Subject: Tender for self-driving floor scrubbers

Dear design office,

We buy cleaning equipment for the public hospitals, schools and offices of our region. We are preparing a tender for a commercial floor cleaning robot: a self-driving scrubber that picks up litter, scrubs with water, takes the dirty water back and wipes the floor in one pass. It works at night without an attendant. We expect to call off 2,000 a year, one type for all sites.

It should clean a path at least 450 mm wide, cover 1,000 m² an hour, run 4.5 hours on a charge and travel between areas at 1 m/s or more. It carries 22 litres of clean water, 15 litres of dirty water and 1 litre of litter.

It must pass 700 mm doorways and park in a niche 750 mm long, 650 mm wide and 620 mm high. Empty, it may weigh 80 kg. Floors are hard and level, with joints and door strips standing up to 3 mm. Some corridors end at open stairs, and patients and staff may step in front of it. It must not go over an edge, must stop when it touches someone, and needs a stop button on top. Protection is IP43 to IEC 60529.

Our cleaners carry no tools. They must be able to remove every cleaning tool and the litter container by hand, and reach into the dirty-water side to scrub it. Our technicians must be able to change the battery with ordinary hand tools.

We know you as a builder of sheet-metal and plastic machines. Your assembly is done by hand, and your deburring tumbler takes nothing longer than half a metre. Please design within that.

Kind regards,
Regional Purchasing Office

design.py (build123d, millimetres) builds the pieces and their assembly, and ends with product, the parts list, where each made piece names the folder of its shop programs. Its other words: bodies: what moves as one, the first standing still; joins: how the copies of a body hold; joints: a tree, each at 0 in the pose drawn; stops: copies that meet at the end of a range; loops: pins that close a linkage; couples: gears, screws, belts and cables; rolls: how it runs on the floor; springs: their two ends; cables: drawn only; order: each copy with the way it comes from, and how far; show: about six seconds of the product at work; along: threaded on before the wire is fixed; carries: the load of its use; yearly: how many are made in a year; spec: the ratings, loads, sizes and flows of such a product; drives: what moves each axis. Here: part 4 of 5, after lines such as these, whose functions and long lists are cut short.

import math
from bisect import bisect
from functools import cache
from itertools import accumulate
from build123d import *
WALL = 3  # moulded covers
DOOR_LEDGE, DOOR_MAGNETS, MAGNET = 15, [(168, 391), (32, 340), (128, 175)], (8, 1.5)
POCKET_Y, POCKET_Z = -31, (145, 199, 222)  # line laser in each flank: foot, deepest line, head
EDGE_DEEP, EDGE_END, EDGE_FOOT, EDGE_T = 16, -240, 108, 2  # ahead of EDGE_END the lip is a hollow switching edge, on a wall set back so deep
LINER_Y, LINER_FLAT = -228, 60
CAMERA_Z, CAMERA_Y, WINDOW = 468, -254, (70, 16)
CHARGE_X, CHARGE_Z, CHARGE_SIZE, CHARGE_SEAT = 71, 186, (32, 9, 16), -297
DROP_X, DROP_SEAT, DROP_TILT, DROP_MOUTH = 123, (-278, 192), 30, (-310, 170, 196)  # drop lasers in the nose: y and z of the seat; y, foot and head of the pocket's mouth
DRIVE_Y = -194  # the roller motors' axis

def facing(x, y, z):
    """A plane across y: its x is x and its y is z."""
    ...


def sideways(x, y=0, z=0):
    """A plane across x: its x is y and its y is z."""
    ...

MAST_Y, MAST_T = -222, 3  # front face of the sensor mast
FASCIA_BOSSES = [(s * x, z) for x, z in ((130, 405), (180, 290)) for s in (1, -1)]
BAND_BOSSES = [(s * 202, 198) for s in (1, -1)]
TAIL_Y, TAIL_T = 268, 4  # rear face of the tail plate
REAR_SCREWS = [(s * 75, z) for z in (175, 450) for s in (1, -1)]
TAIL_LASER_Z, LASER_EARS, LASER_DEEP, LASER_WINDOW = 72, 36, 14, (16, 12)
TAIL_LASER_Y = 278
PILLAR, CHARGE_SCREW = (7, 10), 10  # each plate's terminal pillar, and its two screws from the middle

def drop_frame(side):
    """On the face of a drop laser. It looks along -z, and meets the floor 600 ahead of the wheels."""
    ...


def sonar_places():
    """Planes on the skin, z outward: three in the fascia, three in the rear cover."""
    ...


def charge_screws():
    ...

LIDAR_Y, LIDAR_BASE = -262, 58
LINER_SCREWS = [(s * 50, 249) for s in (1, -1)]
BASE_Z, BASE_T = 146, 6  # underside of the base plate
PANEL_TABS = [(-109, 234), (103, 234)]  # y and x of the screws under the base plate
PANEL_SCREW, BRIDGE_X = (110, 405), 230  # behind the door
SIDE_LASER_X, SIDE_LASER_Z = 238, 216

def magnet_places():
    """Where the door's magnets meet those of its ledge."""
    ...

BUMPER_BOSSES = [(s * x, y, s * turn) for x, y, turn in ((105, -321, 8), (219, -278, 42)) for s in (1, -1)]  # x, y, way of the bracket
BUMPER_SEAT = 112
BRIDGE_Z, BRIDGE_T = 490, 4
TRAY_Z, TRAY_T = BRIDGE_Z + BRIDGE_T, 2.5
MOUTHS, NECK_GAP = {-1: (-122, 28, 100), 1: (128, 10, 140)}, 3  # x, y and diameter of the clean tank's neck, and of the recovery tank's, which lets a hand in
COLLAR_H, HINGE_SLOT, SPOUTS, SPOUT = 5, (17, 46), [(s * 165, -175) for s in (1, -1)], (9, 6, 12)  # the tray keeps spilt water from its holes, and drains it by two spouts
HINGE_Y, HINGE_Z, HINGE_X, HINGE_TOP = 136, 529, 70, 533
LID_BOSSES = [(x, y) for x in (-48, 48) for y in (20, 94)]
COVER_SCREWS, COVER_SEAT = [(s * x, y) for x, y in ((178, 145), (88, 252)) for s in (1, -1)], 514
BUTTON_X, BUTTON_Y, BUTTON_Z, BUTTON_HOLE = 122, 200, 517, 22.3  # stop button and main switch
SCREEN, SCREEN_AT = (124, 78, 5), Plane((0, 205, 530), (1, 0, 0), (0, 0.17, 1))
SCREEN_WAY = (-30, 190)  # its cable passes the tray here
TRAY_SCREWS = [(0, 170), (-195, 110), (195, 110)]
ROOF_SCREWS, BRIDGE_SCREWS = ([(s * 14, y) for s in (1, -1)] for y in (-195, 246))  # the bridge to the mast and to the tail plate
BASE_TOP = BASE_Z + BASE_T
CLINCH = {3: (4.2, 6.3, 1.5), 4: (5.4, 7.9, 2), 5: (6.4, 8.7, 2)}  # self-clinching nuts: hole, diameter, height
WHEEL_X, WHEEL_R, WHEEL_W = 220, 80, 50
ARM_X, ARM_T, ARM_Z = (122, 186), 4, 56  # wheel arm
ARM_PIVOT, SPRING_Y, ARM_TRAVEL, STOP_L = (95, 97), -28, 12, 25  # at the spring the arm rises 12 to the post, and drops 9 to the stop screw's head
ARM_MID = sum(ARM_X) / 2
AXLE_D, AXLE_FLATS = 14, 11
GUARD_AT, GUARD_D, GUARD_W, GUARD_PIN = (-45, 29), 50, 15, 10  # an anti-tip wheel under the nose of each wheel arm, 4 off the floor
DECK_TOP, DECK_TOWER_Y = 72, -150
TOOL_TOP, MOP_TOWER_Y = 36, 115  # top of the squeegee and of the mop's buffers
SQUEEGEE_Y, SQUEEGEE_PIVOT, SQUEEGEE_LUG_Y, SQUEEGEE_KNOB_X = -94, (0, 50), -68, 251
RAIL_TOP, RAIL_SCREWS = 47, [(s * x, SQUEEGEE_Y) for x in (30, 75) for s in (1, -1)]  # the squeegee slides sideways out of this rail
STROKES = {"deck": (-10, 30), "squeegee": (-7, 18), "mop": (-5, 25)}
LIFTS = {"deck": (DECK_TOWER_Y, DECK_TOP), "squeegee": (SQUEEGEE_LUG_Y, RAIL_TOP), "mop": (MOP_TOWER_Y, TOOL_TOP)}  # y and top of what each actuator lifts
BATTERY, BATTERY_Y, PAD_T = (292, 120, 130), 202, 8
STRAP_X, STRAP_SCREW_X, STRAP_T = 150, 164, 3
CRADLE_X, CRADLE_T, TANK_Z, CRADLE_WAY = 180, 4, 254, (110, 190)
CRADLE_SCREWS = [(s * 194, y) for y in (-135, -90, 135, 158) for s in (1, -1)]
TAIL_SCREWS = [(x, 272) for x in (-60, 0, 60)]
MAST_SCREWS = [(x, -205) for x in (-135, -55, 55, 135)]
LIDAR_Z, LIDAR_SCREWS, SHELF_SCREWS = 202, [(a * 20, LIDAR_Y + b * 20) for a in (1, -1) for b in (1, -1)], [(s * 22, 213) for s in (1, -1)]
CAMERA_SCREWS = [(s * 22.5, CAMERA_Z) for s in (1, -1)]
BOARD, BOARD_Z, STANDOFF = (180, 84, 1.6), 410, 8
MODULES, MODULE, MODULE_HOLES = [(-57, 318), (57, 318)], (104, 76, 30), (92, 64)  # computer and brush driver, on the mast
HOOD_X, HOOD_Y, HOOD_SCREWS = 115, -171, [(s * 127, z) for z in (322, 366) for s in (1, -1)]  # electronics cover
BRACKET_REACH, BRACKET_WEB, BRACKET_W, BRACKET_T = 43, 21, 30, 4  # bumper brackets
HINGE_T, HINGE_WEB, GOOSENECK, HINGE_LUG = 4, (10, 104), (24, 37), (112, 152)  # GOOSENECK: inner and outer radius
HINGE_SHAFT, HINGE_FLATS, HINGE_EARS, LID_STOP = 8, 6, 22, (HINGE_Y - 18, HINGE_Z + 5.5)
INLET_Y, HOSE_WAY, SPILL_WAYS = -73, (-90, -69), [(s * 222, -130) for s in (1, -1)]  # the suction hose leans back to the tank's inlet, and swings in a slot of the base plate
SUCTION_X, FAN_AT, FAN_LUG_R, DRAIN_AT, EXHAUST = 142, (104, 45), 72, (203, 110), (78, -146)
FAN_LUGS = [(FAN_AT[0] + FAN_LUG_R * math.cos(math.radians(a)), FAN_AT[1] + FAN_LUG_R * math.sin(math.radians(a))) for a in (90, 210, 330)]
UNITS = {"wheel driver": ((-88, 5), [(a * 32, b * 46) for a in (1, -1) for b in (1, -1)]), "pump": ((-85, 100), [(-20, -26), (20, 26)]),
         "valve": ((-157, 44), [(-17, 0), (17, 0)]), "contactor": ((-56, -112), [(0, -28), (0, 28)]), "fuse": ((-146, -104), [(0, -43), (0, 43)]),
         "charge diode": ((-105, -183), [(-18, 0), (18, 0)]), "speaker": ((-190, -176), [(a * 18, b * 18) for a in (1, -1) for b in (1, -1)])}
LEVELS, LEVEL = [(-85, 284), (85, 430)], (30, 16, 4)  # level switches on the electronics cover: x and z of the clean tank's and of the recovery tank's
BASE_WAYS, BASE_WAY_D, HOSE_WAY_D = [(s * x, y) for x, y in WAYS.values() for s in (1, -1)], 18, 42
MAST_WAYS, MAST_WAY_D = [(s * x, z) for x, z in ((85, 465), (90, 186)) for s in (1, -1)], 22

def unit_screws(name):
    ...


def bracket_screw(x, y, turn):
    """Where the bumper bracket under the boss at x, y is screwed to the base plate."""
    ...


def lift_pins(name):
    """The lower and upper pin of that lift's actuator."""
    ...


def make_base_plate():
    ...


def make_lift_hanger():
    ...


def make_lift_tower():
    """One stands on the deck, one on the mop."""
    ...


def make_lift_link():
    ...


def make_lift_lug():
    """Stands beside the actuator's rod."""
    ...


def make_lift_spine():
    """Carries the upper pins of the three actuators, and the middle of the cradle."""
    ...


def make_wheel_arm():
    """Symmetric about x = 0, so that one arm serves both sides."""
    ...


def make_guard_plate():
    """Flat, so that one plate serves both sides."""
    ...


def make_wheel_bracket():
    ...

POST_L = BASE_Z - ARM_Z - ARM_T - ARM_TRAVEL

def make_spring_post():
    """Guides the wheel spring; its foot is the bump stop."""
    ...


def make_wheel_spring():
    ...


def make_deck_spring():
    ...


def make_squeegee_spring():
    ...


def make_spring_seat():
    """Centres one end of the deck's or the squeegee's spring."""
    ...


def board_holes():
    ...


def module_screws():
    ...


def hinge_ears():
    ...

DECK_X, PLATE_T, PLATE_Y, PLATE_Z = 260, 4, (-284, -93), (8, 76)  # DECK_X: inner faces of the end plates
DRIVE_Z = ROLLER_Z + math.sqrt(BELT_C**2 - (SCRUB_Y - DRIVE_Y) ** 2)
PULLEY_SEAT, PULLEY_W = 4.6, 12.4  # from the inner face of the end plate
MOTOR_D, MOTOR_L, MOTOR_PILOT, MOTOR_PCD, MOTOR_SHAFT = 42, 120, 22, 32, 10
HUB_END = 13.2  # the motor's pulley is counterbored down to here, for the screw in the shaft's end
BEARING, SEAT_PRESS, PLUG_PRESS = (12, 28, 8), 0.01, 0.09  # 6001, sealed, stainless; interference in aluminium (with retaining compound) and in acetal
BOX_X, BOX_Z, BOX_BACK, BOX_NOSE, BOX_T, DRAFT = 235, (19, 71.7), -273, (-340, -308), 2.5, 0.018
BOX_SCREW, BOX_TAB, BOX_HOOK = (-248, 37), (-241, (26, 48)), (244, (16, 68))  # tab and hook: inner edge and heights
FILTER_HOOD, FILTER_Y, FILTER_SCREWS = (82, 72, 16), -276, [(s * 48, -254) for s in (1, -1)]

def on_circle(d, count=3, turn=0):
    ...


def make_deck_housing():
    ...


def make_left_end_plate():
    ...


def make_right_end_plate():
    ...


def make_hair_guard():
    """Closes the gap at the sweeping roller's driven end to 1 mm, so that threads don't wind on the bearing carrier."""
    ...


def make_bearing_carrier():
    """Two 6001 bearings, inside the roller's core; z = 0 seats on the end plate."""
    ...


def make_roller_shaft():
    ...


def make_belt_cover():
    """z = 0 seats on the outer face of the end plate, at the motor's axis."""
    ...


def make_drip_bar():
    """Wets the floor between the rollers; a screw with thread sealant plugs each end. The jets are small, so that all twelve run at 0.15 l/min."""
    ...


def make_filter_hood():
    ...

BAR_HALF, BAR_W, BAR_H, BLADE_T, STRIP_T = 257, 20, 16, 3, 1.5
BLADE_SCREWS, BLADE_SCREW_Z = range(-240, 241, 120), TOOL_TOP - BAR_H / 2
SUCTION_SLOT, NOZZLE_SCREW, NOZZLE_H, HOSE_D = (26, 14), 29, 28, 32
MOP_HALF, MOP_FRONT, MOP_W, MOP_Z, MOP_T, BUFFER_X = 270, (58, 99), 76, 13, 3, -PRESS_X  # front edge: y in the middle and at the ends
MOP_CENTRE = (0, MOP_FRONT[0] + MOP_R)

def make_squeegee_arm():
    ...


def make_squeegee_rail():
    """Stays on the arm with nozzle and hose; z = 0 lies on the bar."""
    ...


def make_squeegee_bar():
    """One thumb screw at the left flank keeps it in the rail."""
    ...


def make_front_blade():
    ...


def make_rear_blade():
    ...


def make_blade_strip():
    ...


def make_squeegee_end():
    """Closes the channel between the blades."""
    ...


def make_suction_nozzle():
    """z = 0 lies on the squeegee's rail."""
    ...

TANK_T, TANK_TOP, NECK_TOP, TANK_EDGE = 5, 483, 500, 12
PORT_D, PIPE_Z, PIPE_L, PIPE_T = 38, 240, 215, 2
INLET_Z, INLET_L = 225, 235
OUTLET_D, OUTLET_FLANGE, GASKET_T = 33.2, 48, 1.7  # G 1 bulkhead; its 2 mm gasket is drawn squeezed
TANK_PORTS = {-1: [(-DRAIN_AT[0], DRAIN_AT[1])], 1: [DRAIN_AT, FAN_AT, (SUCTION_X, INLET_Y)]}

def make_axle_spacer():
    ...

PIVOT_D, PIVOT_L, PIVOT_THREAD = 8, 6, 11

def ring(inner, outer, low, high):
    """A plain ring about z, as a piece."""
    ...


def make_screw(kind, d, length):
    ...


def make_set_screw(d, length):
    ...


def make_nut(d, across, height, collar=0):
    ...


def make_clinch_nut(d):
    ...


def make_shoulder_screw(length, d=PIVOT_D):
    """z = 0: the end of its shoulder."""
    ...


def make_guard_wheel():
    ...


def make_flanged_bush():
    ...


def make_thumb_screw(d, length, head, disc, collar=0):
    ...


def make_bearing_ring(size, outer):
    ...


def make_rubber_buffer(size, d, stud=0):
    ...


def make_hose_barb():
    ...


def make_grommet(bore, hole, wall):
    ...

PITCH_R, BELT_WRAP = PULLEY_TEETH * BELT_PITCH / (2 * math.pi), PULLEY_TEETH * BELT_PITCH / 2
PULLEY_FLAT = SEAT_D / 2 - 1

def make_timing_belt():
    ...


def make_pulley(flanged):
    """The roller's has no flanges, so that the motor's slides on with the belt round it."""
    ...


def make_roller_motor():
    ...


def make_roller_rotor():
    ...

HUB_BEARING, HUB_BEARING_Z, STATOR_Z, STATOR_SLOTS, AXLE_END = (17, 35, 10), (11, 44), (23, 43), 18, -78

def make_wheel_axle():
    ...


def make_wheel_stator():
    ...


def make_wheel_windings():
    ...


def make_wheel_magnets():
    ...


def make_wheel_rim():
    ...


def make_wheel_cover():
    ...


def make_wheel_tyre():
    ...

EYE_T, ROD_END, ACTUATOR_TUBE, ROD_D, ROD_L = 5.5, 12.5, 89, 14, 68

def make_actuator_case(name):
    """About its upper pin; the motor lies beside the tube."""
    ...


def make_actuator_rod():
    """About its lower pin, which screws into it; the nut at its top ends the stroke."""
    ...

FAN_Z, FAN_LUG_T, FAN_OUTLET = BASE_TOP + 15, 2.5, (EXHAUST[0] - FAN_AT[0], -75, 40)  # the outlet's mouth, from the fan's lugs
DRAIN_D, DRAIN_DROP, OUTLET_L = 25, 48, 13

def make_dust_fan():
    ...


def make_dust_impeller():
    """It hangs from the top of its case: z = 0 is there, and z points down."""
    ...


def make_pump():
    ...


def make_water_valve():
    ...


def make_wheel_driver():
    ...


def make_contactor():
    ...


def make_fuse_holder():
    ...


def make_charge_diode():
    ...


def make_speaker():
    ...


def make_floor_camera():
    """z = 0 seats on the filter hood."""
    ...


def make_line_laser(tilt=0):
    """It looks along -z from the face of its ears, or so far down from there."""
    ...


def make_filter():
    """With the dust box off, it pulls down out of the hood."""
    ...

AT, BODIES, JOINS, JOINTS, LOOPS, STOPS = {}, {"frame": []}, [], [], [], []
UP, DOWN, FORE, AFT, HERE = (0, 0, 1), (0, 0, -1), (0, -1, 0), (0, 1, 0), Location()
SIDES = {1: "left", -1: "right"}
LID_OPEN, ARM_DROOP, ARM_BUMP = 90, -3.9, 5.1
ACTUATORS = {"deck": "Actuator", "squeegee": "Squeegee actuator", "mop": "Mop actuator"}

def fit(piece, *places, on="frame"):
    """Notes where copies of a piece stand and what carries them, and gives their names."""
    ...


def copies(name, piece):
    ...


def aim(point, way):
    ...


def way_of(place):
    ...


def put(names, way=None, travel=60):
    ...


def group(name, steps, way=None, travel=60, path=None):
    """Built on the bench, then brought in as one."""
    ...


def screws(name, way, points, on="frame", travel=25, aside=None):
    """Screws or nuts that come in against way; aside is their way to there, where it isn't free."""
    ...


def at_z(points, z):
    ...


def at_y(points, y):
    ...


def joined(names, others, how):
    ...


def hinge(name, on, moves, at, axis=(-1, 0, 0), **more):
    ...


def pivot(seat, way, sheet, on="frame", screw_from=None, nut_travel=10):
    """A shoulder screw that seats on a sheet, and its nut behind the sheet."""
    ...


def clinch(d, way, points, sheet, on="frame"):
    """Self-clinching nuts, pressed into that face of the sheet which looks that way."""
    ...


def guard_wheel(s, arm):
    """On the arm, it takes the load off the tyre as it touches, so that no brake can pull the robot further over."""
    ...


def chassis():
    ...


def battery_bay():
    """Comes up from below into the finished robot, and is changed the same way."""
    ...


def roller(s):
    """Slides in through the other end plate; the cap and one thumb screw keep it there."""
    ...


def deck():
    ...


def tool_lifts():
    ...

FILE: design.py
def wheel(s):
    arm, name, out = f"{SIDES[s]} wheel arm", f"{SIDES[s]} wheel", (s, 0, 0)
    hub = Rot(0, 0, 90 - 90 * s) * sideways(ARM_X[1], 0, WHEEL_R).location
    seats = [hub * Pos(0, 0, z) for z in HUB_BEARING_Z]
    motor = [copy for piece in ("axle", "stator", "windings", "encoder") for copy in fit(f"Wheel {piece}", hub, on=arm)] + fit("Wheel bearing inner ring", *seats, on=arm)
    motor += [copy for piece in ("rim", "magnets", "cover", "cap", "tyre") for copy in fit(f"Wheel {piece}", hub, on=name)] + fit("Wheel bearing outer ring", *seats, on=name)
    hinge(arm, "frame", arm, (s * ARM_MID, *ARM_PIVOT), range=[ARM_DROOP, ARM_BUMP])  # the wheel drops 6 mm into a hollow and rises 8 over a sill
    hinge(name, arm, name, (s * WHEEL_X, 0, WHEEL_R), (1, 0, 0))
    bench = [put(fit("Wheel arm", Pos(s * ARM_MID, 0), on=arm)), put(fit("Axle spacer", aim((s * (ARM_X[0] + ARM_T), 0, WHEEL_R), out), on=arm), UP, 30), put(motor, out, 80),
             screws("Axle nut", (-s, 0, 0), [(s * ARM_X[0], 0, WHEEL_R)], arm, 12), *guard_wheel(s, arm)]
    return [put(fit("Wheel spring", Pos(s * ARM_MID, SPRING_Y, ARM_Z + ARM_T)), DOWN, 90), *group(arm, bench, DOWN, 170),
            *pivot((s * ARM_X[1], *ARM_PIVOT), s, ARM_T, arm), *pivot((s * ARM_X[0], *ARM_PIVOT), -s, ARM_T, arm, [(-s * 32, 0, 0), (0, -30, 0), (0, 0, -120)]),
            screws("Stop screw", DOWN, [(s * ARM_MID, SPRING_Y, BASE_Z - POST_L)], travel=30)]


def squeegee():
    bar, on = fit("Squeegee bar", Pos(0, SQUEEGEE_Y, BLADE_SCREW_Z), on="squeegee"), "squeegee"
    bench = [put(bar), put(joined(fit("Squeegee end", *(sideways(x, SQUEEGEE_Y) for x in (-BAR_HALF, BAR_HALF - PAD_T)), on=on), bar, "glue"), DOWN, 20)]
    for k, piece in ((-1, "Front blade"), (1, "Rear blade")):
        out, face = (0, k, 0), lambda off, z: Plane((0, SQUEEGEE_Y + k * (BAR_W / 2 + off), z), (-k, 0, 0), (0, k, 0))
        bench += [put(fit(piece, face(0, 0), on=on), out, 20), put(fit("Blade strip", face(BLADE_T, BLADE_SCREW_Z), on=on), out, 20),
                  screws("Screw M4x12", out, [(x, face(BLADE_T + STRIP_T, 0).origin.Y, BLADE_SCREW_Z) for x in BLADE_SCREWS], on)]
    return [*group("squeegee", bench, (1, 0, 0), 550), screws("Thumb screw M5", UP, [(SQUEEGEE_KNOB_X, SQUEEGEE_Y, RAIL_TOP)], on, 15)]


def mop():
    return [put(fit("Mop holder", on="mop"), DOWN, 30), screws("Button screw M6x8", DOWN, [(s * BUFFER_X, MOP_TOWER_Y, MOP_Z) for s in SIDES], "mop"),
            {"put": fit("Mop pad", on="mop"), "turn": {"at": [*MOP_CENTRE, 0], "axis": list(UP), "angle": 40}, "from": [1, 0, 0], "travel": 30}]


def laser(at, piece="Line laser"):
    return [put(fit(piece, at), way_of(at), 30), screws("Tapping screw 2.9x9.5", way_of(at), [(at * Pos(s * LASER_EARS / 2, 0, 2)).position for s in SIDES])]


def works():
    """What stands on the base plate."""
    steps = [step for name in UNITS for step in (put(fit(name.capitalize(), Pos(*UNITS[name][0], BASE_TOP)), UP), screws("Screw M4x6", UP, at_z(unit_screws(name), BASE_TOP + 2)))]
    at = Pos(*FAN_AT, FAN_Z)
    fan = fit("Vacuum fan", at)
    hinge("vacuum fan", "frame", "vacuum fan", at.position, UP)
    return [*steps, screws("Fan buffer", UP, at_z(FAN_LUGS, BASE_TOP)), put(fan + fit("Vacuum fan impeller", at, on="vacuum fan"), UP), screws("Screw M4x6", UP, at_z(FAN_LUGS, FAN_Z + FAN_LUG_T)),
            put(joined(fit("Silencer", at * facing(*FAN_OUTLET).location), fan, "press"), FORE, 20),  # a worm-drive clip holds its cuff
            put(joined(fit("Air cuff", Pos(*FAN_AT, PIPE_Z)), fan, "press"), UP, 20),
            put(fit("Battery strap"), UP, 100), screws("Screw M5x8", UP, [(s * STRAP_SCREW_X, BATTERY_Y, BASE_TOP + STRAP_T) for s in SIDES]),
            put(fit("Tank cradle"), UP, 110), screws("Screw M5x10", UP, at_z(CRADLE_SCREWS, BASE_TOP + CRADLE_T))]


def sonars(places, cover):
    return [put(fit("Sonar", p) + joined(fit("Sonar sleeve", p), cover, "press"), way_of(p.location), 20) for p in places]


def nose():
    """Mast, boards, sensors and dark covers are one module. With bumper and side panels off, six screws let it slide out ahead; four more open the boards' cover."""
    back = MAST_Y + MAST_T
    mast, shelf, behind = fit("Sensor mast"), fit("Lidar shelf"), lambda x, y, z: Plane((x, y, z), (-1, 0, 0), AFT)
    camera, turret = facing(0, MAST_Y, CAMERA_Z), Pos(0, LIDAR_Y, LIDAR_Z)
    hinge("lidar", "frame", "lidar", turret.position, UP)
    lidar = [put(shelf), clinch(4, FORE, at_y(SHELF_SCREWS, MAST_Y - 2), shelf), put(fit("Lidar base", turret) + fit("Lidar head", turret, on="lidar"), UP), screws("Screw M3x6", DOWN, at_z(LIDAR_SCREWS, LIDAR_Z - 2))]
    band = [put(fit("Lower band")), put(fit("Charging plate", *(facing(s * CHARGE_X, CHARGE_SEAT, CHARGE_Z) for s in SIDES)), FORE, 25), screws("Screw M3x8", AFT, at_y(charge_screws(), CHARGE_SEAT + WALL)),
            screws("Terminal pillar", AFT, [(s * CHARGE_X, CHARGE_SEAT, CHARGE_Z) for s in SIDES]), *(step for s in SIDES for step in laser(Plane((s * DROP_X, *DROP_SEAT), (-1, 0, 0), AFT).location, "Drop laser"))]
    fascia = fit("Fascia")
    face = [put(fascia), *sonars(sonar_places()[:3], fascia), put(joined(fit("Front light bar"), fascia, "glue"), UP, 20)]
    bench = [put(mast), clinch(5, UP, at_z(MAST_SCREWS, BASE_TOP + MAST_T), mast), clinch(4, DOWN, at_z(ROOF_SCREWS, BRIDGE_Z - MAST_T), mast),
             clinch(4, FORE, at_y(module_screws() + HOOD_SCREWS, MAST_Y), mast), clinch(3, AFT, at_y(LINER_SCREWS, back), mast),
             put(joined(fit("Standoff", *(behind(x, MAST_Y, z) for x, z in board_holes())), mast, "press"), FORE, 12), put(joined(fit("Mast grommet", *(aim(p, AFT) for p in at_y(MAST_WAYS, MAST_Y))), mast, "snap"), FORE, 12),
             put(fit("Depth camera", camera) + fit("Camera lens", *(facing(x, CAMERA_Y + 3, CAMERA_Z) for x in (-25, 0, 25))), FORE), screws("Screw M3x8", AFT, at_y(CAMERA_SCREWS, back)),
             put(fit("Slot liner"), FORE, 150), screws("Screw M3x12", FORE, at_y(LINER_SCREWS, LINER_Y)), *group("lidar", lidar, FORE, 100), screws("Screw M4x8", AFT, at_y(SHELF_SCREWS, back)),
             *group("band", band, FORE, 230), screws("Tapping screw 4.2x13", AFT, at_y(BAND_BOSSES, back)), *group("fascia", face, FORE, 330), screws("Tapping screw 4.2x13", AFT, at_y(FASCIA_BOSSES, back)),
             put(fit("Control board", behind(0, MAST_Y + STANDOFF, BOARD_Z)), AFT), screws("Screw M3x6", AFT, at_y(board_holes(), MAST_Y + STANDOFF + BOARD[2])),
             put([copy for name, (x, z) in zip(("Brush driver", "Computer"), MODULES) for copy in fit(name, behind(x, back, z))], AFT), screws("Screw M4x8", AFT, at_y(module_screws(), back + 2)),
             put(fit("Electronics cover"), AFT), screws("Screw M4x8", AFT, at_y(HOOD_SCREWS, back + 1.5)),
             put(joined(fit("Level switch", *(behind(x, HOOD_Y, z) for x, z in LEVELS)), ["Electronics cover-1"], "glue"), AFT, 20)]
    return [*group("nose", bench, FORE, 400), screws("Screw M5x12", DOWN, at_z(MAST_SCREWS, BASE_Z)), screws("Screw M4x12", UP, at_z(ROOF_SCREWS, TRAY_Z + TRAY_T)),
            put(fit("Bumper bracket", *(Location((x, y, BUMPER_SEAT), turn) for x, y, turn in BUMPER_BOSSES)), DOWN, 60), screws("Screw M5x10", DOWN, [(*bracket_screw(*b), BASE_Z - BRACKET_T) for b in BUMPER_BOSSES], travel=60)]


def tanks():
    steps, (mouth_x, mouth_y, _) = [], MOUTHS[1]
    for s, name, fittings in ((-1, "Clean tank", [("Strainer", TANK_Z)]), (1, "Recovery tank", [("Inlet pipe", INLET_Z), ("Stand pipe", PIPE_Z)])):
        shell = joined(fit(name), ["Tank cradle-1"], "rests")
        bench = [put(shell)]
        if s > 0:
            drain = Pos(*DRAIN_AT, TANK_Z)
            bench += group("outlet", [put(fit("Tank outlet", drain)), put(fit("Outlet gasket", drain), DOWN, 25)], path=[[0, 0, 30], [mouth_x - DRAIN_AT[0], mouth_y - DRAIN_AT[1], 0], [0, 0, 240]])
            bench.append(put(fit("Drain valve", drain), DOWN, 20))
            bench.append(put(joined(fit("Drain hose", aim((DRAIN_AT[0], DRAIN_AT[1] + 22, TANK_Z - DRAIN_DROP), AFT)), ["Drain valve-1"], "press"), AFT, 30))  # stretched over the spout and clipped
        for (piece, z), (x, y) in zip(fittings, TANK_PORTS[s][::-1]):
            grommet = joined(fit("Grommet", Pos(x, y, TANK_Z)), shell, "snap")
            bench += [put(grommet, DOWN, 15), put(joined(fit(piece, Pos(x, y, z)), grommet, "press"), DOWN, PIPE_L)]
        steps += group(name.lower(), bench, UP, 100)
    return steps


def back_and_top():
    rear, tray = fit("Rear cover"), fit("Top tray")
    tail = [put(rear), *sonars(sonar_places()[3:], rear), *laser(facing(0, TAIL_LASER_Y, TAIL_LASER_Z).location), put(joined(fit("Rear light bar"), rear, "glue"), UP, 20)]
    strips = [put(joined(fit(f"{name} LED strip"), tray, "glue"), way, 30) for name, way in (("Front", FORE), ("Rear", AFT))]
    return [put(fit("Tail plate"), AFT), screws("Screw M4x8", AFT, at_y(TAIL_SCREWS, TAIL_Y)), put(fit("Top bridge"), UP, 100), screws("Screw M4x8", UP, at_z(BRIDGE_SCREWS, TRAY_Z)),
            *group("rear cover", tail, AFT, 240), screws("Screw M4x8", AFT, at_y(REAR_SCREWS, TAIL_Y + WALL)),
            *group("top tray", [put(tray), *strips], UP, 60), screws("Screw M4x8", UP, at_z(TRAY_SCREWS, TRAY_Z + TRAY_T)),
            *(put(joined(fit(f"{name} neck seal", Pos(*MOUTHS[s][:2])), [f"{name} tank-1", *tray], "press"), UP, 20) for s, name in ((-1, "Clean"), (1, "Recovery")))]


def silver_covers():
    bumper, feet = fit("Bumper"), [(x, y) for x, y, _ in BUMPER_BOSSES]
    apron = [put(bumper), put(joined(fit("Bumper strip"), bumper, "glue"), DOWN, 30)]
    steps = [*group("bumper", apron, FORE, 230), screws("Tapping screw 4.2x13", DOWN, at_z(feet, BUMPER_SEAT - BRACKET_T))]
    for s, side in SIDES.items():
        out, t = (s, 0, 0), MAGNET[1]
        panel, door = fit(f"{side.capitalize()} panel"), fit(f"{side.capitalize()} door")
        held = joined(fit("Magnet", *(aim((s * (p.X - t), p.Y, p.Z), out) for p in magnet_places())), panel, "glue")
        loose = joined(fit("Magnet", *(aim((s * p.X, p.Y, p.Z), out) for p in magnet_places())), door, "glue")
        JOINS.extend([a, b, "magnet"] for a, b in zip(held, loose))
        steps += [*group(f"{side} panel", [put(panel), put(held, out, 10), *laser(Plane((s * SIDE_LASER_X, POCKET_Y, SIDE_LASER_Z), (0, -s, 0), (-s, 0, 0)).location)], out, 120),
                  screws("Screw M4x8", out, [(s * (BRIDGE_X + WALL), *PANEL_SCREW)]), screws("Screw M4x8", DOWN, [(s * x, y, BASE_Z - 2.2) for y, x in PANEL_TABS], travel=150),
                  *group(f"{side} door", [put(door), put(loose, (-s, 0, 0), 10)], out, 40)]
    return steps


def lid():
    clean, dirty = (Pos(*MOUTHS[s][:2], NECK_TOP) for s in (-1, 1))
    toward = math.degrees(math.atan2(MOUTHS[1][1] - FAN_AT[1], MOUTHS[1][0] - FAN_AT[0]))
    cap, inlet = fit("Tank cap", dirty), Location((*FAN_AT, PIPE_Z + PIPE_L), toward)
    steps = [put(fit("Float valve", inlet) + joined(fit("Float valve cuff", inlet), ["Stand pipe-1"], "press"), UP, 110),  # it pulls off by hand, for scrubbing the tank out
             *group("cap", [put(cap), put(joined(fit("Cap seal", dirty), [*cap, "Recovery tank-1"], "press"), DOWN, 20)], UP, 30), put(joined(fit("Vented cap", clean), ["Clean tank-1"], "press"), UP, 30),
             *group("lid", [put(fit("Lid hinge", on="lid")), put(fit("Lid", on="lid"), UP), screws("Tapping screw 4.2x13", DOWN, at_z(LID_BOSSES, HINGE_TOP - HINGE_T), "lid")], UP, 60)]
    for s in SIDES:
        inward, seat = (-s, 0, 0), HINGE_X - BRIDGE_T
        at = Plane((s * seat, HINGE_Y, HINGE_Z), AFT, (s, 0, 0))
        steps += [put(fit("Hinge barrel", at) + fit("Hinge shaft", at, on="lid"), inward, 15), screws("Screw M3x6", inward, [(s * (seat - 2), *p) for p in hinge_ears()], travel=10),
                  screws("Cap screw M4x5", (s, 0, 0), [(s * HINGE_X, *LID_STOP)], travel=10)]
    hinge("lid", "frame", "lid", (0, HINGE_Y, HINGE_Z), range=[0, LID_OPEN], holds_by=["Hinge barrel-1", "Hinge shaft-1"])  # both hinges: 4.8 N m against the lid's 1.4
    top, buttons = fit("Top cover"), [(s * BUTTON_X, BUTTON_Y) for s in SIDES]
    desk = [put(top), put(joined(fit("Screen", SCREEN_AT), top, "glue"), UP, 30), put(fit("Stop button", Pos(*buttons[0], BUTTON_Z)) + fit("Main switch", Pos(*buttons[1], BUTTON_Z)), UP, 40),
            screws("Button nut", DOWN, at_z(buttons, BUTTON_Z - WALL), travel=30)]
    return [*steps, *group("top cover", desk, UP, 50), screws("Tapping screw 4.2x13", UP, at_z(COVER_SCREWS, COVER_SEAT + WALL))]


def dust_box():
    tub = fit("Dust box", on="deck")
    return [put(fit("H13 filter", Pos(0, FILTER_Y, DECK_TOP), on="deck"), DOWN, 75),
            *group("dust box", [put(tub), put(joined(fit("Dust lip", on="deck"), tub, "glue"), DOWN, 20)], path=[[-5, 0, 0], [0, -90, 0]]),
            screws("Dust box screw", FORE, at_y([BOX_SCREW], PLATE_Y[0] - 2 * PLATE_T - BOX_T), "deck")]


# ---------------------------------------------------------------- what the pieces are
SILVER, DARK, BLACK, FRAME = "#c4c6c9 paint", "#38393b paint", "#242527 plastic", "#2a2b2d paint"
STEEL, STAINLESS, SHEET_ALU = "structural steel S355", "stainless steel 304", "aluminium 5052-H32"
MADE = [("ABS", SILVER, "Lid, Top cover, Left panel, Right panel, Left door, Right door, Bumper"), ("ABS", DARK, "Fascia, Lower band, Rear cover"), ("ABS", "#d8552a plastic", "Slot liner"),
        ("ABS", "#333436 plastic", "Top tray, Dust box, Filter hood, Belt cover, Suction nozzle, Tank cap"), ("PC", "#55d5f5 plastic", "Front light bar, Rear light bar"), ("PA6-GF30", BLACK, "Idler cap"),
        (STEEL, FRAME, "Base plate, Lift hanger, Lift tower, Lift lug, Lift spine, Wheel arm, Guard plate, Wheel bracket, Battery strap, Tank cradle, Lidar shelf, Tail plate, Top bridge, Lid hinge, Bumper bracket, Squeegee arm"),
        ("mild steel S235", FRAME, "Battery tray"), (STAINLESS, "stainless steel", "Lift link, Blade strip, Axle spacer, Hair guard"), ("stainless steel 303", "stainless steel", "Roller shaft"), ("free-cutting steel 11SMnPb30", "zinc steel", "Spring post"),
        (SHEET_ALU, FRAME, "Left end plate, Right end plate, Mop holder, Sensor mast"), (SHEET_ALU, "aluminium", "Electronics cover"), ("aluminium 6063-T6", "black anodised aluminium", "Deck housing, Drip bar, Squeegee bar, Squeegee rail"),
        ("aluminium 6061-T6", "aluminium", "Bearing carrier"), ("acetal (POM)", BLACK, "Idler plug, Spring seat"), ("brass C360", "#e8dcc0 metal", "Charging plate"), ("spring steel", "zinc steel", "Wheel spring, Deck spring, Squeegee spring"),
        ("HDPE", "#e6e6e0 plastic", "Clean tank, Recovery tank"), ("PVC", "grey plastic", "Stand pipe, Inlet pipe"), ("rubber EPDM", "black rubber", "Vented cap, Battery pad, Squeegee end"),
        ("rubber NBR", "black rubber", "Front blade, Rear blade, Dust lip"), ("FR4", "green", "Control board")]
STANDARD = {**{f"Screw M{size}": f"ISO7380 M{size}" for size in ("3x6", "3x8", "3x12", "4x6", "4x8", "4x12", "4x20", "5x8", "5x10", "5x12", "6x12", "8x20")}, "Button screw M6x8": "ISO7380 M6x8",
            "Screw M6x8": "ISO4762 M6x8", "Screw M6x10": "ISO4762 M6x10", "Screw M6x16": "ISO4762 M6x16", "Cap screw M6x12": "ISO4762 M6x12", "Cap screw M4x5": "ISO4762 M4x5",
            **{f"Clinch nut M{d}": f"CLINCH M{d}" for d in CLINCH}, "Countersunk screw M3x10": "ISO10642 M3x10", "Countersunk screw M4x16": "ISO10642 M4x16",
            **{f"Tapping screw {size}": f"TAPPING {size}" for size in ("2.9x9.5", "2.9x19", "4.2x13")}, "Set screw M3x5": "ISO4026 M3x5", "Lock nut M6": "ISO7040 M6", "Lock nut M8": "ISO7040 M8", "Axle nut": "ISO4032 M14",
            "Bearing inner ring": "BEARING 6001", "Bearing outer ring": "BEARING 6001", "Standoff": "STANDOFF M3x8", "Magnet": "MAGNET 8x1.5"}
WETTED = ("Screw M3x6", "Screw M4x8", "Screw M4x12", "Screw M4x20", "Screw M5x8", "Screw M6x8", "Screw M6x12", "Button screw M6x8", "Countersunk screw M3x10", "Countersunk screw M4x16",
          "Lock nut M6", "Lock nut M8")  # A2 stainless


def thread(male, d, pitch, z_from, z_to, places=((0, 0),)):
    return [{"male": male, "d": d, "pitch": pitch, "from": [x, y, z_from], "to": [x, y, z_to]} for x, y in places]


def unit(bought, *parts):
    """A bought unit; each part is its name, material, finish, grams and, if it has any, threads."""
    return {name: {"bought": bought, "material": material, "finish": finish, "grams": grams, **({"threads": sum(threads, [])} if threads else {})} for name, material, finish, grams, *threads in parts}

def bought():
    face, tip = thread(False, 3, 0.5, 0, -8, on_circle(MOTOR_PCD, 3, 60)), thread(False, 4, 0.7, HUB_END - 0.2, HUB_END - 10)
    across = [{"male": False, "d": 3, "pitch": 0.5, "from": [0, PULLEY_FLAT + 0.1, PULLEY_W / 2], "to": [0, round(PITCH_R - 2.8, 1), PULLEY_W / 2]}]
    eye = [{"male": False, "d": 6, "pitch": 1, "from": [ROD_END / 2, 0, 0], "to": [-ROD_END / 2, 0, 0]}]
    actuators = [unit(f"linear actuator 24 V 20 W, 500 N, 10 mm/s, stroke {lift - down}, self-locking, with limit switches", (f"{ACTUATORS[name]} case", "aluminium", FRAME, 480), (f"{ACTUATORS[name]} rod", "stainless steel", "stainless steel", 70, eye))
                 for name, (down, lift) in STROKES.items()]
    pins = [unit(f"shoulder screw {d} x {length}, M{d - 2}, stainless A2", (name, STAINLESS, "stainless steel", grams, thread(True, d - 2, d / 8, -2.6, PIVOT_D - d - PIVOT_THREAD)))
            for name, d, length, grams in (("Pivot screw", PIVOT_D, PIVOT_L, 9.5), ("Stop screw", PIVOT_D, STOP_L, 17), ("Guard screw", GUARD_PIN, GUARD_W + 1, 22))]
    return {
        **unit("brushless hub motor 24 V 150 W, 160 x 50 polyurethane tyre, Hall sensors, 1024 line encoder and spring-applied holding brake", ("Wheel axle", "steel", "steel", 185, thread(True, AXLE_D, 2, -60, AXLE_END)),
               ("Wheel stator", "steel", "steel", 900), ("Wheel windings", "copper", "copper", 420), ("Wheel encoder", "FR4", "green", 15), ("Wheel magnets", "steel", "nickel", 210),
               ("Wheel rim", "aluminium", "#cfc8bc paint", 650), ("Wheel cover", "aluminium", "#cfc8bc paint", 160), ("Wheel cap", "ABS", BLACK, 15), ("Wheel tyre", "polyurethane", "#bdb6aa plastic", 320),
               ("Wheel bearing inner ring", "steel", "steel", 12), ("Wheel bearing outer ring", "steel", "steel", 27)),
        **unit("swivel castor 75 x 25 with a non-marking tread, 75 kg, on a 77 x 67 plate", ("Castor plate", "zinc steel", "zinc steel", 153), ("Castor fork", "zinc steel", "zinc steel", 194), ("Castor wheel", "rubber", "grey", 87)),
        **unit("brushless planetary gear motor 42 mm, 24 V 150 W, 5.2:1, 570 rpm", ("Scrub motor", "steel", FRAME, 640, face), ("Scrub motor rotor", "steel", "steel", 260, tip)),
        **unit("brushless planetary gear motor 42 mm, 24 V 60 W, 3.7:1, 1200 rpm", ("Sweeping motor", "steel", FRAME, 520, face), ("Sweeping motor rotor", "steel", "steel", 230, tip)),
        **{name: entry for parts in actuators + pins for name, entry in parts.items()},
        **unit("anti-tip wheel 50 x 15, polyurethane on polyamide, plain bore 10, 80 kg", ("Guard wheel", "PA6", "grey plastic", 27)),
        **unit("brushless bypass vacuum motor 24 V 220 W, 15 kPa, with driver", ("Vacuum fan", "aluminium", "aluminium", 1000), ("Vacuum fan impeller", "aluminium", "aluminium", 200)),
        **unit("brushless blower motor 24 V 30 W, with driver", ("Dust fan", "PBT-GF30", BLACK, 90), ("Dust fan impeller", "PBT-GF30", BLACK, 25)),
        **unit("lidar with scan motor, 12 V 4 W, 50 m, 10 Hz, Ethernet", ("Lidar base", "aluminium", FRAME, 130, thread(False, 3, 0.5, 0, 6, [(x, y - LIDAR_Y) for x, y in LIDAR_SCREWS])), ("Lidar head", "PC", "#151517 plastic", 60)),
        **unit("stereo depth camera, USB 3, 5 V 2 W", ("Depth camera", "aluminium", "#0c0c0d plastic", 75, thread(False, 3, 0.5, 0, 6, [(x, 0) for x, _ in CAMERA_SCREWS])), ("Camera lens", "glass", "#2c3038 plastic", 1)),
        **unit("ultrasonic sensor 25 mm in its rubber sleeve, 5 V, RS-485", ("Sonar", "aluminium", "#8d8e90 paint", 14), ("Sonar sleeve", "rubber", "black rubber", 2)),
        **unit("low depth camera, USB, 5 V 1.5 W", ("Floor camera", "aluminium", "#4a4b4d paint", 22)), **unit("line laser sensor 5 V 1 W, RS-485", ("Line laser", "ABS", "#101012 plastic", 18)),
        **unit("line laser sensor 5 V 1 W, RS-485, on a 30 degree flange", ("Drop laser", "ABS", "#101012 plastic", 18)),
        **unit("hollow switching edge 18 deep, two circuits, 2 mm to switch and 12 mm overtravel, cut to length", ("Bumper strip", "rubber", "#c4c6c9 plastic", 120)), **unit("touch screen 5 inch, 12 V 3 W, sealed", ("Screen", "glass", "#0c0c0d plastic", 120)),
        **unit("LED strip 24 V 6 W, blue, self-adhesive", ("Front LED strip", "silicone", "#55d5f5 plastic", 14), ("Rear LED strip", "silicone", "#55d5f5 plastic", 12)),
        **unit("emergency stop button 22 mm, 40 mm head, twist release, 2 NC, short body", ("Stop button", "PA6", "#c0281e plastic", 40, thread(True, 22, 1, 0, -14))),
        **unit("latching push switch 22 mm, 24 V 5 A", ("Main switch", "stainless steel", "stainless steel", 35, thread(True, 22, 1, 0, -14))),
        **unit("panel nut M22 x 1", ("Button nut", "brass", "nickel", 6, thread(False, 22, 1, 0, 4))),
        **unit("LiFePO4 battery 25.6 V 40 Ah, 8 cells, with protection board, thermistors and CAN", ("Battery", "steel", "#2c4a7a paint", 10000)),
        **unit("navigation computer with radio, 12 V 25 W", ("Computer", "aluminium", "aluminium", 420)), **unit("dual brushless driver 24 V 2 x 15 A, CAN", ("Brush driver", "aluminium", "black anodised aluminium", 380)),
        **unit("dual hub motor servo driver 24 V 2 x 20 A, CAN, with safe torque off and a switching edge input", ("Wheel driver", "aluminium", "black anodised aluminium", 450)), **unit("sealed DC contactor 100 A, coil 24 V, with auxiliary contact and terminal cover", ("Contactor", "PA6", BLACK, 190)),
        **unit("sealed fuse box, 50 A main fuse, five branch fuses, precharge resistor and minus bar", ("Fuse", "PA6", BLACK, 170)),
        **unit("ideal diode module 60 V 20 A", ("Charge diode", "aluminium", "black anodised aluminium", 25)), **unit("terminal pillar 7 x 10, M4 stud, with lug screw", ("Terminal pillar", "brass", "brass", 4.6, thread(True, 4, 0.7, 0, -6))),
        **unit("capacitive level switch 5 V, self-adhesive, senses through a 12 mm wall", ("Level switch", "ABS", BLACK, 3)), **unit("loudspeaker 45 mm, 8 ohm 3 W", ("Speaker", "steel", FRAME, 55)),
        **unit("diaphragm pump 24 V 8 W, 0.3 l/min", ("Pump", "PP", BLACK, 260)), **unit("solenoid valve 24 V 4 W, normally closed", ("Valve", "PP", "#e6e6e0 plastic", 90)),
        **unit("foam-lined silencer with elbow, for a 32 mm outlet", ("Silencer", "PP", BLACK, 100)), **unit("rubber cuff 32 mm", ("Air cuff", "rubber EPDM", "black rubber", 6)),
        **unit("float shut-off valve with ball cage, push-on 32 mm", ("Float valve", "PVC", "#e6e6e0 plastic", 50), ("Float valve cuff", "rubber EPDM", "black rubber", 4)),
        **unit("drain ball valve with elbow, G 1 socket, hose 25", ("Drain valve", "PVC", "grey plastic", 65, thread(False, OUTLET_D, 2.309, 0, -OUTLET_L - 2))),
        **unit("flanged tank outlet G 1, for a 38 mm hole", ("Tank outlet", "PVC", "grey plastic", 19, thread(True, OUTLET_D, 2.309, 1, -OUTLET_L))), **unit("flat gasket 38 x 48 x 2", ("Outlet gasket", "rubber EPDM", "black rubber", 1.5)),
        **unit("closed-cell EPDM sponge ring 121 x 131 x 8", ("Cap seal", "foam", "black rubber", 6)),
        **unit("closed-cell EPDM sponge ring 98 x 107 x 7", ("Clean neck seal", "foam", "black rubber", 4)), **unit("closed-cell EPDM sponge ring 137 x 147 x 7", ("Recovery neck seal", "foam", "black rubber", 6)),
        **unit("stretch hose 25 mm, 95 to 400 long, with cuffs", ("Drain hose", "rubber EPDM", "grey rubber", 28)),
        **unit("friction torque hinge insert 14 mm, 2.4 N m, flange for M3, flatted shaft 8", ("Hinge barrel", "zinc", "zinc steel", 14), ("Hinge shaft", "steel", "steel", 14)),
        **unit("tank strainer, mesh 0.2, push-in 32, hose 6 mm", ("Strainer", "PP", "#e6e6e0 plastic", 22)), **unit("tank grommet 32 in 38", ("Grommet", "rubber EPDM", "black rubber", 5)),
        **unit("cable grommet 14 in 18, for a 6 mm wall", ("Base grommet", "rubber EPDM", "black rubber", 1.7)), **unit("cable grommet 18 in 22, for a 3 mm wall", ("Mast grommet", "rubber EPDM", "black rubber", 1.6)),
        **unit("hose barb fitting M5, hose 4 mm, straight, brass", ("Hose barb", "brass", "brass", 3.4, thread(True, 5, 0.8, -0.8, -4.5))),
        **unit("H13 pleated filter with foam rim", ("H13 filter", "felt", "white", 6)), **unit("microfibre mop sleeve 540 mm", ("Mop pad", "felt", "#3a3d42 cloth", 130)),
        **unit("sweeping roller brush 66 x 512, nylon tufts on a PP core", ("Sweeping roller", "PP", "#1d2026 plastic", 330)), **unit("scrub roller brush 66 x 512, nylon bristles on a PP core", ("Scrub roller", "PP", "#1d2026 plastic", 480)),
        **unit("timing pulley 5MGT, 20 teeth, 9 mm belt, flanged, counterbored, bore 10 with a flat", ("Motor pulley", "aluminium", "aluminium", 20)), **unit("washer 4.3 x 12 x 1, stainless A2", ("Pulley washer", STAINLESS, "stainless steel", 0.8)),
        **unit("timing pulley 5MGT, 20 teeth, 9 mm belt, no flanges, bore 10 with a flat", ("Roller pulley", "aluminium", "aluminium", 18, across)),
        "Timing belt": {"bought": "timing belt 5MGT (GT3), 5 mm pitch, 9 wide, endless, 225 long, 45 teeth", "material": "rubber", "finish": "black rubber", "grams": 8, "flexible": True},
        **unit("flanged plain bush 8 x 10 x 5.5, flange 15, plastic", ("Flanged bush", "filled pa6 with solid lubricant", "dark grey plastic", 0.4)),
        **unit("knurled thumb screw M4 x 10, low, head 16 x 3.5", *((name, "stainless steel 303", finish, 6, thread(True, 4, 0.7, 0, -10)) for name, finish in (("Thumb screw M4", "stainless steel"), ("Dust box screw", "blackened steel")))),
        **unit("knurled thumb screw M5 x 12, with collar, head 20 x 11.5", ("Thumb screw M5", "stainless steel 303", "stainless steel", 15.7, thread(True, 5, 0.8, 0, -12))),
        **unit("buffer mount 20 x 20 M6, two tapped holes", ("Mop buffer", "zinc steel", "black", 17, thread(False, 6, 1, 0, 6), thread(False, 6, 1, 20, 14))),
        **unit("buffer mount 15 x 15 M4, stud 10 mm and tapped hole", ("Fan buffer", "zinc steel", "black", 7.6, thread(True, 4, 0.7, 0, -10), thread(False, 4, 0.7, 15, 11))),
    }


def drive(joint, fixed, moving, rated, peak, speed, **more):
    return {"joint": joint, "by": [fixed, moving], "rated": rated, "peak": peak, "speed": speed, **more}


def lifts_at(strokes):
    """Below 0 the tools stay on the floor, and the pins run down their slots."""
    return {**{f"{name} lift": at for name, at in strokes.items()}, **{f"{name} float": max(-at, 0) for name, at in strokes.items()}}


# ---------------------------------------------------------------- cables and hoses
RED = "#c0281e plastic"
PLUG_PITCH, PLUG_ROW = 12, 33  # the board's plugs stand in two rows; those below are listed from the robot's right
LOWER_PLUGS = ["supply", "contactor", "CAN", "pump", "valve", "right lasers", "speaker", "bumper", "deck lift", "squeegee lift", "mop lift", "fans", "left lasers"]
UPPER_PLUGS = ["front light", "main switch", "rear light", "levels", "computer", "rear sensors", "stop", "front sonars"]


def plug(name):
    """x and z of that plug on the control board."""
    row, pitch, up = (LOWER_PLUGS, PLUG_PITCH, -1) if name in LOWER_PLUGS else (UPPER_PLUGS, 20, 1)
    return (row.index(name) - (len(row) - 1) / 2) * pitch, BOARD_Z + up * PLUG_ROW


def cable(d, *points, finish="black rubber"):
    """Through points of the frame, or of the body named before x, y and z."""
    rows = [(p[0], Vector(p[1:])) if isinstance(p[0], str) else ("frame", Vector(p)) for p in points]
    ways = [(b - a).normalized() for (_, a), (_, b) in zip(rows, rows[1:])]
    ways = [ways[0], *((a + b).normalized() for a, b in zip(ways, ways[1:])), ways[-1]]
    return {"d": d, "finish": finish, "through": [[body, [round(v, 1) for v in p], [round(v, 3) for v in way]] for (body, p), way in zip(rows, ways)]}


def pair(d, aside, *points):
    """A red lead, and beside it the black return to the fuse box's minus bar."""
    return [cable(d, *points, finish=RED), cable(d, *(tuple(Vector(p) + Vector(aside)) for p in points))]


def down(name, lane):
    """From a lower plug over the modules and down in front of the cradle."""
    x, z = plug(name)
    return (x, MAST_Y + STANDOFF + BOARD[2], z), (x, -197, z - 2), (x, -182, z - 22), (lane, -182, 280), (lane, -182, 248)


def up(name):
    x, z = plug(name)
    return (x, MAST_Y + STANDOFF + BOARD[2], z), (x, -200, z + 2)


def over(name, lane):
    """From an upper plug back over the tanks."""
    return *up(name), ((plug(name)[0] + lane) / 2, -188, 466), (lane, -172, 482), (lane, -150, 486), (lane, -130, 486), (lane, 135, 486), (lane, 155, 486)


def harness():
    hose, loom = "#d8d8d2 plastic", []
    for s, side in SIDES.items():
        arm, lead = f"{side} wheel arm", [(-50, -10, 172), (-4, -12, 190), (35, -22, 178), (80, -32, 164), (135, -40, 172)] if s > 0 else [(-126, -22, 172), (-145, -22, 180)]
        loom += [cable(6, *lead, (s * 168, -18, 178), (s * 176, -10, 155), (s * 176, -10, 135), (arm, s * 189, -3, 108), (arm, s * 190.3, 0, 91)),
                 cable(6, (-57 + s * 14, -203, 280), (-57 + s * 10, -203, 255), *([(-30, -196, 212), (40, -190, 198)] if s > 0 else [(-85, -196, 222)]), (s * 122, -176, 186), (s * 140, -168, 158), (s * 138, -170, 136),
                       ("deck", s * 114, -186, 104), ("deck", s * 120, -194, 81), ("deck", s * 140, -194, DRIVE_Z)),
                 cable(3, *down(f"{side} lasers", 78 if s > 0 else -50), (s * 104, -150, 243), (s * 110, -62, 243), (s * 124, -44, 242), (s * 165, -42, 240), (s * 198, -38, 228), (s * (SIDE_LASER_X - LASER_DEEP), POCKET_Y, SIDE_LASER_Z)),
                 cable(3, *down(f"{side} lasers", 90 if s > 0 else -95), (s * 95, -192, 205), (s * 94, -208, 189), (s * 95, -232, 190), (s * 114, -252, 202), tuple(drop_frame(s).from_local_coords((0, 0, LASER_DEEP)))),
                 cable(12, (*SPOUTS[s < 0], TRAY_Z - SPOUT[2]), (*SPOUTS[s < 0], 440), (s * 165, -174, 275), (s * 166, -173, 235), (s * 200, -146, 196), (*SPILL_WAYS[s < 0], 160), (*SPILL_WAYS[s < 0], BASE_Z), (*SPILL_WAYS[s < 0], BASE_Z - 10), finish=hose)]
    lug_y, gearbox = CHARGE_SEAT + PILLAR[1] + 3, {name: lift_pins(name)[1].Z - 12 for name in LIFTS}
    sonar = [tuple(p.origin - p.z_dir * 12) for p in sonar_places()[:3]]
    return [*loom,
            # power
            *pair(8, (0, 0, -9), (-138, 242, 223), (-158, 234, 223), (-166, 210, 223), (-165, 150, 225), (-152, 95, 229), (-135, 20, 230), (-152, -25, 202), (-162, -50, 181), (-162, -66, 179)),
            cable(8, (-128, -112, 186), (-124, -112, 212), (-98, -112, 234), (-72, -112, 230), (-66, -112, 210), finish=RED),
            cable(8, (-46, -112, 210), (-50, -106, 230), (-85, -98, 238), (-122, -98, 214), (-128, -98, 186), finish=RED),
            *pair(6, (0, 0, -7), (-130, -66, 177), (-127, -56, 177), (-113, -47, 177), (-110, -35, 177)),
            *pair(5, (5, 0, 0), (-146, -128, 186), (-138, -134, 214), (-102, -165, 228), (-66, -196, 244), (-62, -205, 280)),
            *pair(4, (0, 5, 0), (-146, -82, 186), (-134, -74, 214), (-70, -50, 228), (-26, -16, 222), (-14, 10, 212), (10, 32, 195), (35, 40, 178), (62, 43, 176)),
            *pair(3, (-3, 0, 0), *down("supply", -84), (-104, -178, 208), (-150, -160, 182), (-156, -142, 176)),
            cable(4, (-CHARGE_X, lug_y, CHARGE_Z), (-74, -268, CHARGE_Z), (-88, -235, 184), (-90, -208, 183), (-97, -190, 180), (-98, -183, 168), finish=RED),
            cable(4, (-112, -183, 168), (-114, -178, 177), (-126, -156, 176), (-128, -142, 174), finish=RED),
            cable(4, (CHARGE_X, lug_y, CHARGE_Z), (66, -264, 182), (30, -245, 174), (-40, -242, 174), (-80, -234, 185), (-86, -210, 188), (-104, -182, 190), (-130, -156, 183), (-134, -142, 181)),
            # from the control board to the base plate
            cable(3, *down("contactor", -75), (-70, -165, 205), (-58, -132, 185)), cable(3, *down("CAN", -70), (-88, -140, 215), (-98, -70, 185), (-100, -35, 174)),
            cable(3, (-100, 45, 174), (-104, 62, 192), (-130, 100, 208), (-154, 145, 210), (-155, 212, 211), (-151, 226, 212), (-138, 229, 212)),
            cable(3, *down("pump", -65), (-62, -150, 244), (-40, -60, 243), (-32, 60, 215), (-30, 94, 182), (-43, 100, 174)), cable(3, *down("valve", -60), (-90, -140, 244), (-150, -20, 243), (-157, 36, 228), (-157, 44, 206)),
            cable(3, *down("speaker", -55), (-75, -194, 222), (-150, -196, 205), (-186, -178, 190), (*UNITS["speaker"][0], 172)),
            cable(3, *down("bumper", 50), (70, -192, 205), (87, -212, 182), (92, -240, 178), (70, -290, 158), (62, -308, 146), (60, -318, 122), (58, -330, 105), (58, -340, 104), (58, -345, EDGE_FOOT)),
            cable(3, (-58, -345, EDGE_FOOT), (-58, -340, 104), (-58, -330, 105), (-60, -318, 122), (-62, -308, 146), (-70, -288, 160), (-90, -240, 178), (-93, -212, 182), (-84, -170, 200), (-86, -80, 190), (-86, -35, 174)),
            cable(3, *up("levels"), (-12, -184, 470), (-6, -176, 481), (10, -168, 482), (50, -168.5, 470), (78, -169, 450), (LEVELS[1][0], -169, LEVELS[1][1] + 8)),
            cable(3, *up("levels"), (-16, -184, 470), (-18, -176, 481), (-16, -168, 481), (-10, -168.5, 450), (-10, -168.8, 420), (-10, -168.8, 310), (-22, -169, 286), (-45, -169, 284), (LEVELS[0][0] + 15, -169, LEVELS[0][1])),
            cable(4, *down("deck lift", 56), (60, -168, 226), (58, -152, 216), (46, DECK_TOWER_Y, gearbox["deck"] - 13)), cable(4, *down("squeegee lift", 62), (62, -160, 241), (48, -100, 238), (34, -66, 220), (30, SQUEEGEE_LUG_Y, gearbox["squeegee"])),
            cable(4, *down("mop lift", 67), (64, -150, 245), (30, -30, 240), (24, 80, 225), (29, 111, 209), (30, MOP_TOWER_Y, gearbox["mop"])),
            cable(3, *down("fans", 72), (100, -150, 236), (114, -60, 215), (112, -28, 180), (108, 3, 176)),
            cable(4, *down("fans", 84), (70, -181, 190), (66, -181, 140), ("deck", 64, -215, 108), ("deck", 52, -268, 102), ("deck", 33, FILTER_Y, 100)),
            # computer
            cable(3, (62, -205, 280), (61, -204, 235), (62, -183, 175), (62, -184, 140), ("deck", 70, -235, 92), ("deck", 52, -310, 82), ("deck", 33, -317, 80)),
            cable(4, (75, -205, 280), (76, -203, 230), (88, -208, 194), (90, -230, 190), (60, -256, 204), (28, LIDAR_Y, 212)),
            cable(4, (90, -205, 356), (98, -203, 385), (98, -200, 445), (87, -210, 463), (82, -230, 467), (60, -238, CAMERA_Z), (38, -238, CAMERA_Z)),
            cable(4, *up("computer"), (14, -186, 420), (30, -190, 385), (38, -203, 372), (40, -205, 356)), cable(3, (17, -205, 320), (0, -205, 320), (-17, -205, 320)),
            cable(4, (22, -205, 356), (18, -200, 372), (-15, -184, 430), (-28, -180, 472), (-30, -160, 485), (-30, -140, 486), (-30, -120, 486), (-30, 140, 486), (-30, 170, 486), (*SCREEN_WAY, 494), (-18, 202, 511), (-2, 205, 518), (0, 205, 530)),
            # to the covers
            cable(3, *up("front sonars"), (80, -202, 458), (86, -222, 461), (110, -232, 440), (152, -228, 400), (166, -216, 374), sonar[2]),
            *(cable(3, sonar[1 + s], (s * 160, -220, 358), (s * 140, -234, 357), (s * 60, -250, 357), (s * 14, -252, 358), sonar[1]) for s in SIDES),
            cable(3, *up("front light"), (-80, -202, 458), (-85, -222, 466), (-86, -248, 474), (-86, -262, 483), (-86, -265.5, 490), (-86, -265.5, 497)),
            cable(4, *over("stop", 46), (80, 192, 486), (BUTTON_X - 10, BUTTON_Y, 492)), cable(4, *over("main switch", -52), (-80, 192, 486), (10 - BUTTON_X, BUTTON_Y, 492)),
            cable(3, *over("rear light", -45), (-58, 240, 486), (-58, 266, 486), (-58, 275.5, 489), (-58, 276, 497)),
            cable(3, *over("rear sensors", 38), (46, 190, 486), (70, 245, 486), (100, 266, 465), (125, 266, 400), (134, 264, 372)),
            cable(3, (128, 265, 360), (95, 274, 356), (50, 277, 356), (12, 280, 360)), cable(3, (-12, 280, 360), (-50, 277, 356), (-95, 274, 356), (-128, 265, 360)),
            cable(3, (0, 280, 348), (0, 279, 300), (0, 282.5, 160), (0, 282, 135), (0, 274, 100), (0, 271, TAIL_LASER_Z + 11)),
            # water and air
            cable(7, (-DRAIN_AT[0], DRAIN_AT[1], 218), (-200, 110, 200), (-180, 110, 184), (-155, 110, 175), (-135, 110, 174), finish=hose),
            cable(6, (-135, 90, 174), (-150, 85, 174), (-157, 72, 174), (-157, 62, 174), finish=hose),
            cable(6, (-157, 26, 174), (-155, 5, 180), (-135, -50, 198), (-105, -110, 198), (-80, -165, 192), (-66, -181, 168), (-66, -181, 140), ("deck", -66, -202, 96), ("deck", -66, DRIVE_Y, 68), ("deck", -66, DRIVE_Y, 46), finish=hose),
            # a stretch hose, 125 to 165 long between its cuffs
            cable(35, *(("squeegee", SUCTION_X, SQUEEGEE_Y, RAIL_TOP + up) for up in (8, 16, NOZZLE_H)), *((SUCTION_X, INLET_Y, INLET_Z + up) for up in (0, 12, 20)), finish="grey rubber")]


ORDER = [*chassis(), *tool_lifts(), *works(), *tanks(), *back_and_top(), *nose(), *deck(), *wheel(1), *wheel(-1), *silver_covers(), *lid(),
         *battery_bay(), *squeegee(), *mop(), *roller(1), *roller(-1), *dust_box()]

if __name__ == "__main__":
    assembly = Compound(children=[
        *copies("Lift hanger", make_lift_hanger()),  # Lift hanger
        *copies("Base plate", make_base_plate()),  # Base plate
        *copies("Base grommet", make_grommet(BASE_WAY_D - 4, BASE_WAY_D, BASE_T)),  # Base grommet
        *copies("Flanged bush", make_flanged_bush()),  # Flanged bush
        *copies("Screw M6x10", make_screw("ISO4762", 6, 10)),  # Screw M6x10
        *copies("Wheel bracket", make_wheel_bracket()),  # Wheel bracket
        *copies("Spring post", make_spring_post()),  # Spring post
        *copies("Screw M6x16", make_screw("ISO4762", 6, 16)),  # Screw M6x16
        *copies("Lift spine", make_lift_spine()),  # Lift spine
        *copies("Screw M5x8", make_screw("ISO7380", 5, 8)),  # Screw M5x8
        *copies("Actuator case", make_actuator_case("deck")),  # Actuator case
        *copies("Actuator rod", make_actuator_rod()),  # Actuator rod
        *copies("Squeegee actuator case", make_actuator_case("squeegee")),  # Squeegee actuator case
        *copies("Squeegee actuator rod", make_actuator_rod()),  # Squeegee actuator rod
        *copies("Mop actuator case", make_actuator_case("mop")),  # Mop actuator case
        *copies("Mop actuator rod", make_actuator_rod()),  # Mop actuator rod
        *copies("Pivot screw", make_shoulder_screw(PIVOT_L)),  # Pivot screw
        *copies("Lock nut M6", make_nut(6, 10, 5.2, 1.8)),  # Lock nut M6
        *copies("Squeegee arm", make_squeegee_arm()),  # Squeegee arm
        *copies("Clinch nut M5", make_clinch_nut(5)),  # Clinch nut M5
        *copies("Lift lug", make_lift_lug()),  # Lift lug
        *copies("Spring seat", make_spring_seat()),  # Spring seat
        *copies("Deck spring", make_deck_spring()),  # Deck spring
        *copies("Squeegee spring", make_squeegee_spring()),  # Squeegee spring
        *copies("Squeegee rail", make_squeegee_rail()),  # Squeegee rail
        *copies("Guard plate", make_guard_plate()),  # Guard plate
        *copies("Guard wheel", make_guard_wheel()),  # Guard wheel
        *copies("Guard screw", make_shoulder_screw(GUARD_W + 1, GUARD_PIN)),  # Guard screw
        *copies("Lift tower", make_lift_tower()),  # Lift tower
        *copies("Mop buffer", make_rubber_buffer(20, 6)),  # Mop buffer
        *copies("Screw M6x8", make_screw("ISO4762", 6, 8)),  # Screw M6x8
        *copies("Lift link", make_lift_link()),  # Lift link
        *copies("Filter hood", make_filter_hood()),  # Filter hood
        *copies("Dust fan", make_dust_fan()),  # Dust fan
        *copies("Dust fan impeller", make_dust_impeller()),  # Dust fan impeller
        *copies("Tapping screw 2.9x9.5", make_screw("TAPPING", 2.9, 9.5)),  # Tapping screw 2.9x9.5
        *copies("Floor camera", make_floor_camera()),  # Floor camera
        *copies("Tapping screw 2.9x19", make_screw("TAPPING", 2.9, 19)),  # Tapping screw 2.9x19
        *copies("H13 filter", make_filter()),  # H13 filter
        *copies("Deck housing", make_deck_housing()),  # Deck housing
        *copies("Drip bar", make_drip_bar()),  # Drip bar
        *copies("Hose barb", make_hose_barb()),  # Hose barb
        *copies("Bearing carrier", make_bearing_carrier()),  # Bearing carrier
        *copies("Roller shaft", make_roller_shaft()),  # Roller shaft
        *copies("Bearing outer ring", make_bearing_ring(BEARING, True)),  # Bearing outer ring
        *copies("Bearing inner ring", make_bearing_ring(BEARING, False)),  # Bearing inner ring
        *copies("Scrub motor rotor", make_roller_rotor()),  # Scrub motor rotor
        *copies("Left end plate", make_left_end_plate()),  # Left end plate
        *copies("Clinch nut M4", make_clinch_nut(4)),  # Clinch nut M4
        *copies("Countersunk screw M3x10", make_screw("ISO10642", 3, 10)),  # Countersunk screw M3x10
        *copies("Scrub motor", make_roller_motor()),  # Scrub motor
        *copies("Screw M3x8", make_screw("ISO7380", 3, 8)),  # Screw M3x8
        *copies("Motor pulley", make_pulley(True)),  # Motor pulley
        *copies("Roller pulley", make_pulley(False)),  # Roller pulley
        *copies("Hair guard", make_hair_guard()),  # Hair guard
        *copies("Pulley washer", ring(4.3, 12, 0, 1)),  # Pulley washer
        *copies("Set screw M3x5", make_set_screw(3, 5)),  # Set screw M3x5
        *copies("Timing belt", make_timing_belt()),  # Timing belt
        *copies("Countersunk screw M4x16", make_screw("ISO10642", 4, 16)),  # Countersunk screw M4x16
        *copies("Screw M6x12", make_screw("ISO7380", 6, 12)),  # Screw M6x12
        *copies("Belt cover", make_belt_cover()),  # Belt cover
        *copies("Screw M4x20", make_screw("ISO7380", 4, 20)),  # Screw M4x20
        *copies("Sweeping motor rotor", make_roller_rotor()),  # Sweeping motor rotor
        *copies("Right end plate", make_right_end_plate()),  # Right end plate
        *copies("Sweeping motor", make_roller_motor()),  # Sweeping motor
        *copies("Screw M4x8", make_screw("ISO7380", 4, 8)),  # Screw M4x8
        *copies("Screw M3x6", make_screw("ISO7380", 3, 6)),  # Screw M3x6
        *copies("Wheel axle", make_wheel_axle()),  # Wheel axle
        *copies("Wheel stator", make_wheel_stator()),  # Wheel stator
        *copies("Wheel windings", make_wheel_windings()),  # Wheel windings
        *copies("Wheel encoder", ring(HUB_BEARING[0], 62, STATOR_Z[1], STATOR_Z[1] + 0.8)),  # Wheel encoder
        *copies("Wheel bearing inner ring", make_bearing_ring(HUB_BEARING, False)),  # Wheel bearing inner ring
        *copies("Wheel rim", make_wheel_rim()),  # Wheel rim
        *copies("Wheel magnets", make_wheel_magnets()),  # Wheel magnets
        *copies("Wheel cover", make_wheel_cover()),  # Wheel cover
        *copies("Wheel cap", ring(0, 104, 57, 58.5)),  # Wheel cap
        *copies("Wheel tyre", make_wheel_tyre()),  # Wheel tyre
        *copies("Wheel bearing outer ring", make_bearing_ring(HUB_BEARING, True)),  # Wheel bearing outer ring
        *copies("Wheel arm", make_wheel_arm()),  # Wheel arm
        *copies("Axle spacer", make_axle_spacer()),  # Axle spacer
        *copies("Axle nut", make_nut(AXLE_D, 21, 12.8)),  # Axle nut
        *copies("Wheel spring", make_wheel_spring()),  # Wheel spring
        *copies("Stop screw", make_shoulder_screw(STOP_L)),  # Stop screw
        *copies("Squeegee bar", make_squeegee_bar()),  # Squeegee bar
        *copies("Squeegee end", make_squeegee_end()),  # Squeegee end
        *copies("Front blade", make_front_blade()),  # Front blade
        *copies("Blade strip", make_blade_strip()),  # Blade strip
        *copies("Rear blade", make_rear_blade()),  # Rear blade
        *copies("Suction nozzle", make_suction_nozzle()),  # Suction nozzle
        *copies("Thumb screw M5", make_thumb_screw(5, 12, 20, 4, 7.5)),  # Thumb screw M5
        *copies("Wheel driver", make_wheel_driver()),  # Wheel driver
        *copies("Screw M4x6", make_screw("ISO7380", 4, 6)),  # Screw M4x6
        *copies("Pump", make_pump()),  # Pump
        *copies("Valve", make_water_valve()),  # Valve
        *copies("Contactor", make_contactor()),  # Contactor
        *copies("Fuse", make_fuse_holder()),  # Fuse
        *copies("Charge diode", make_charge_diode()),  # Charge diode
        *copies("Speaker", make_speaker()),  # Speaker
        *copies("Line laser", make_line_laser()),  # Line laser
        *copies("Drop laser", make_line_laser(DROP_TILT)),  # Drop laser
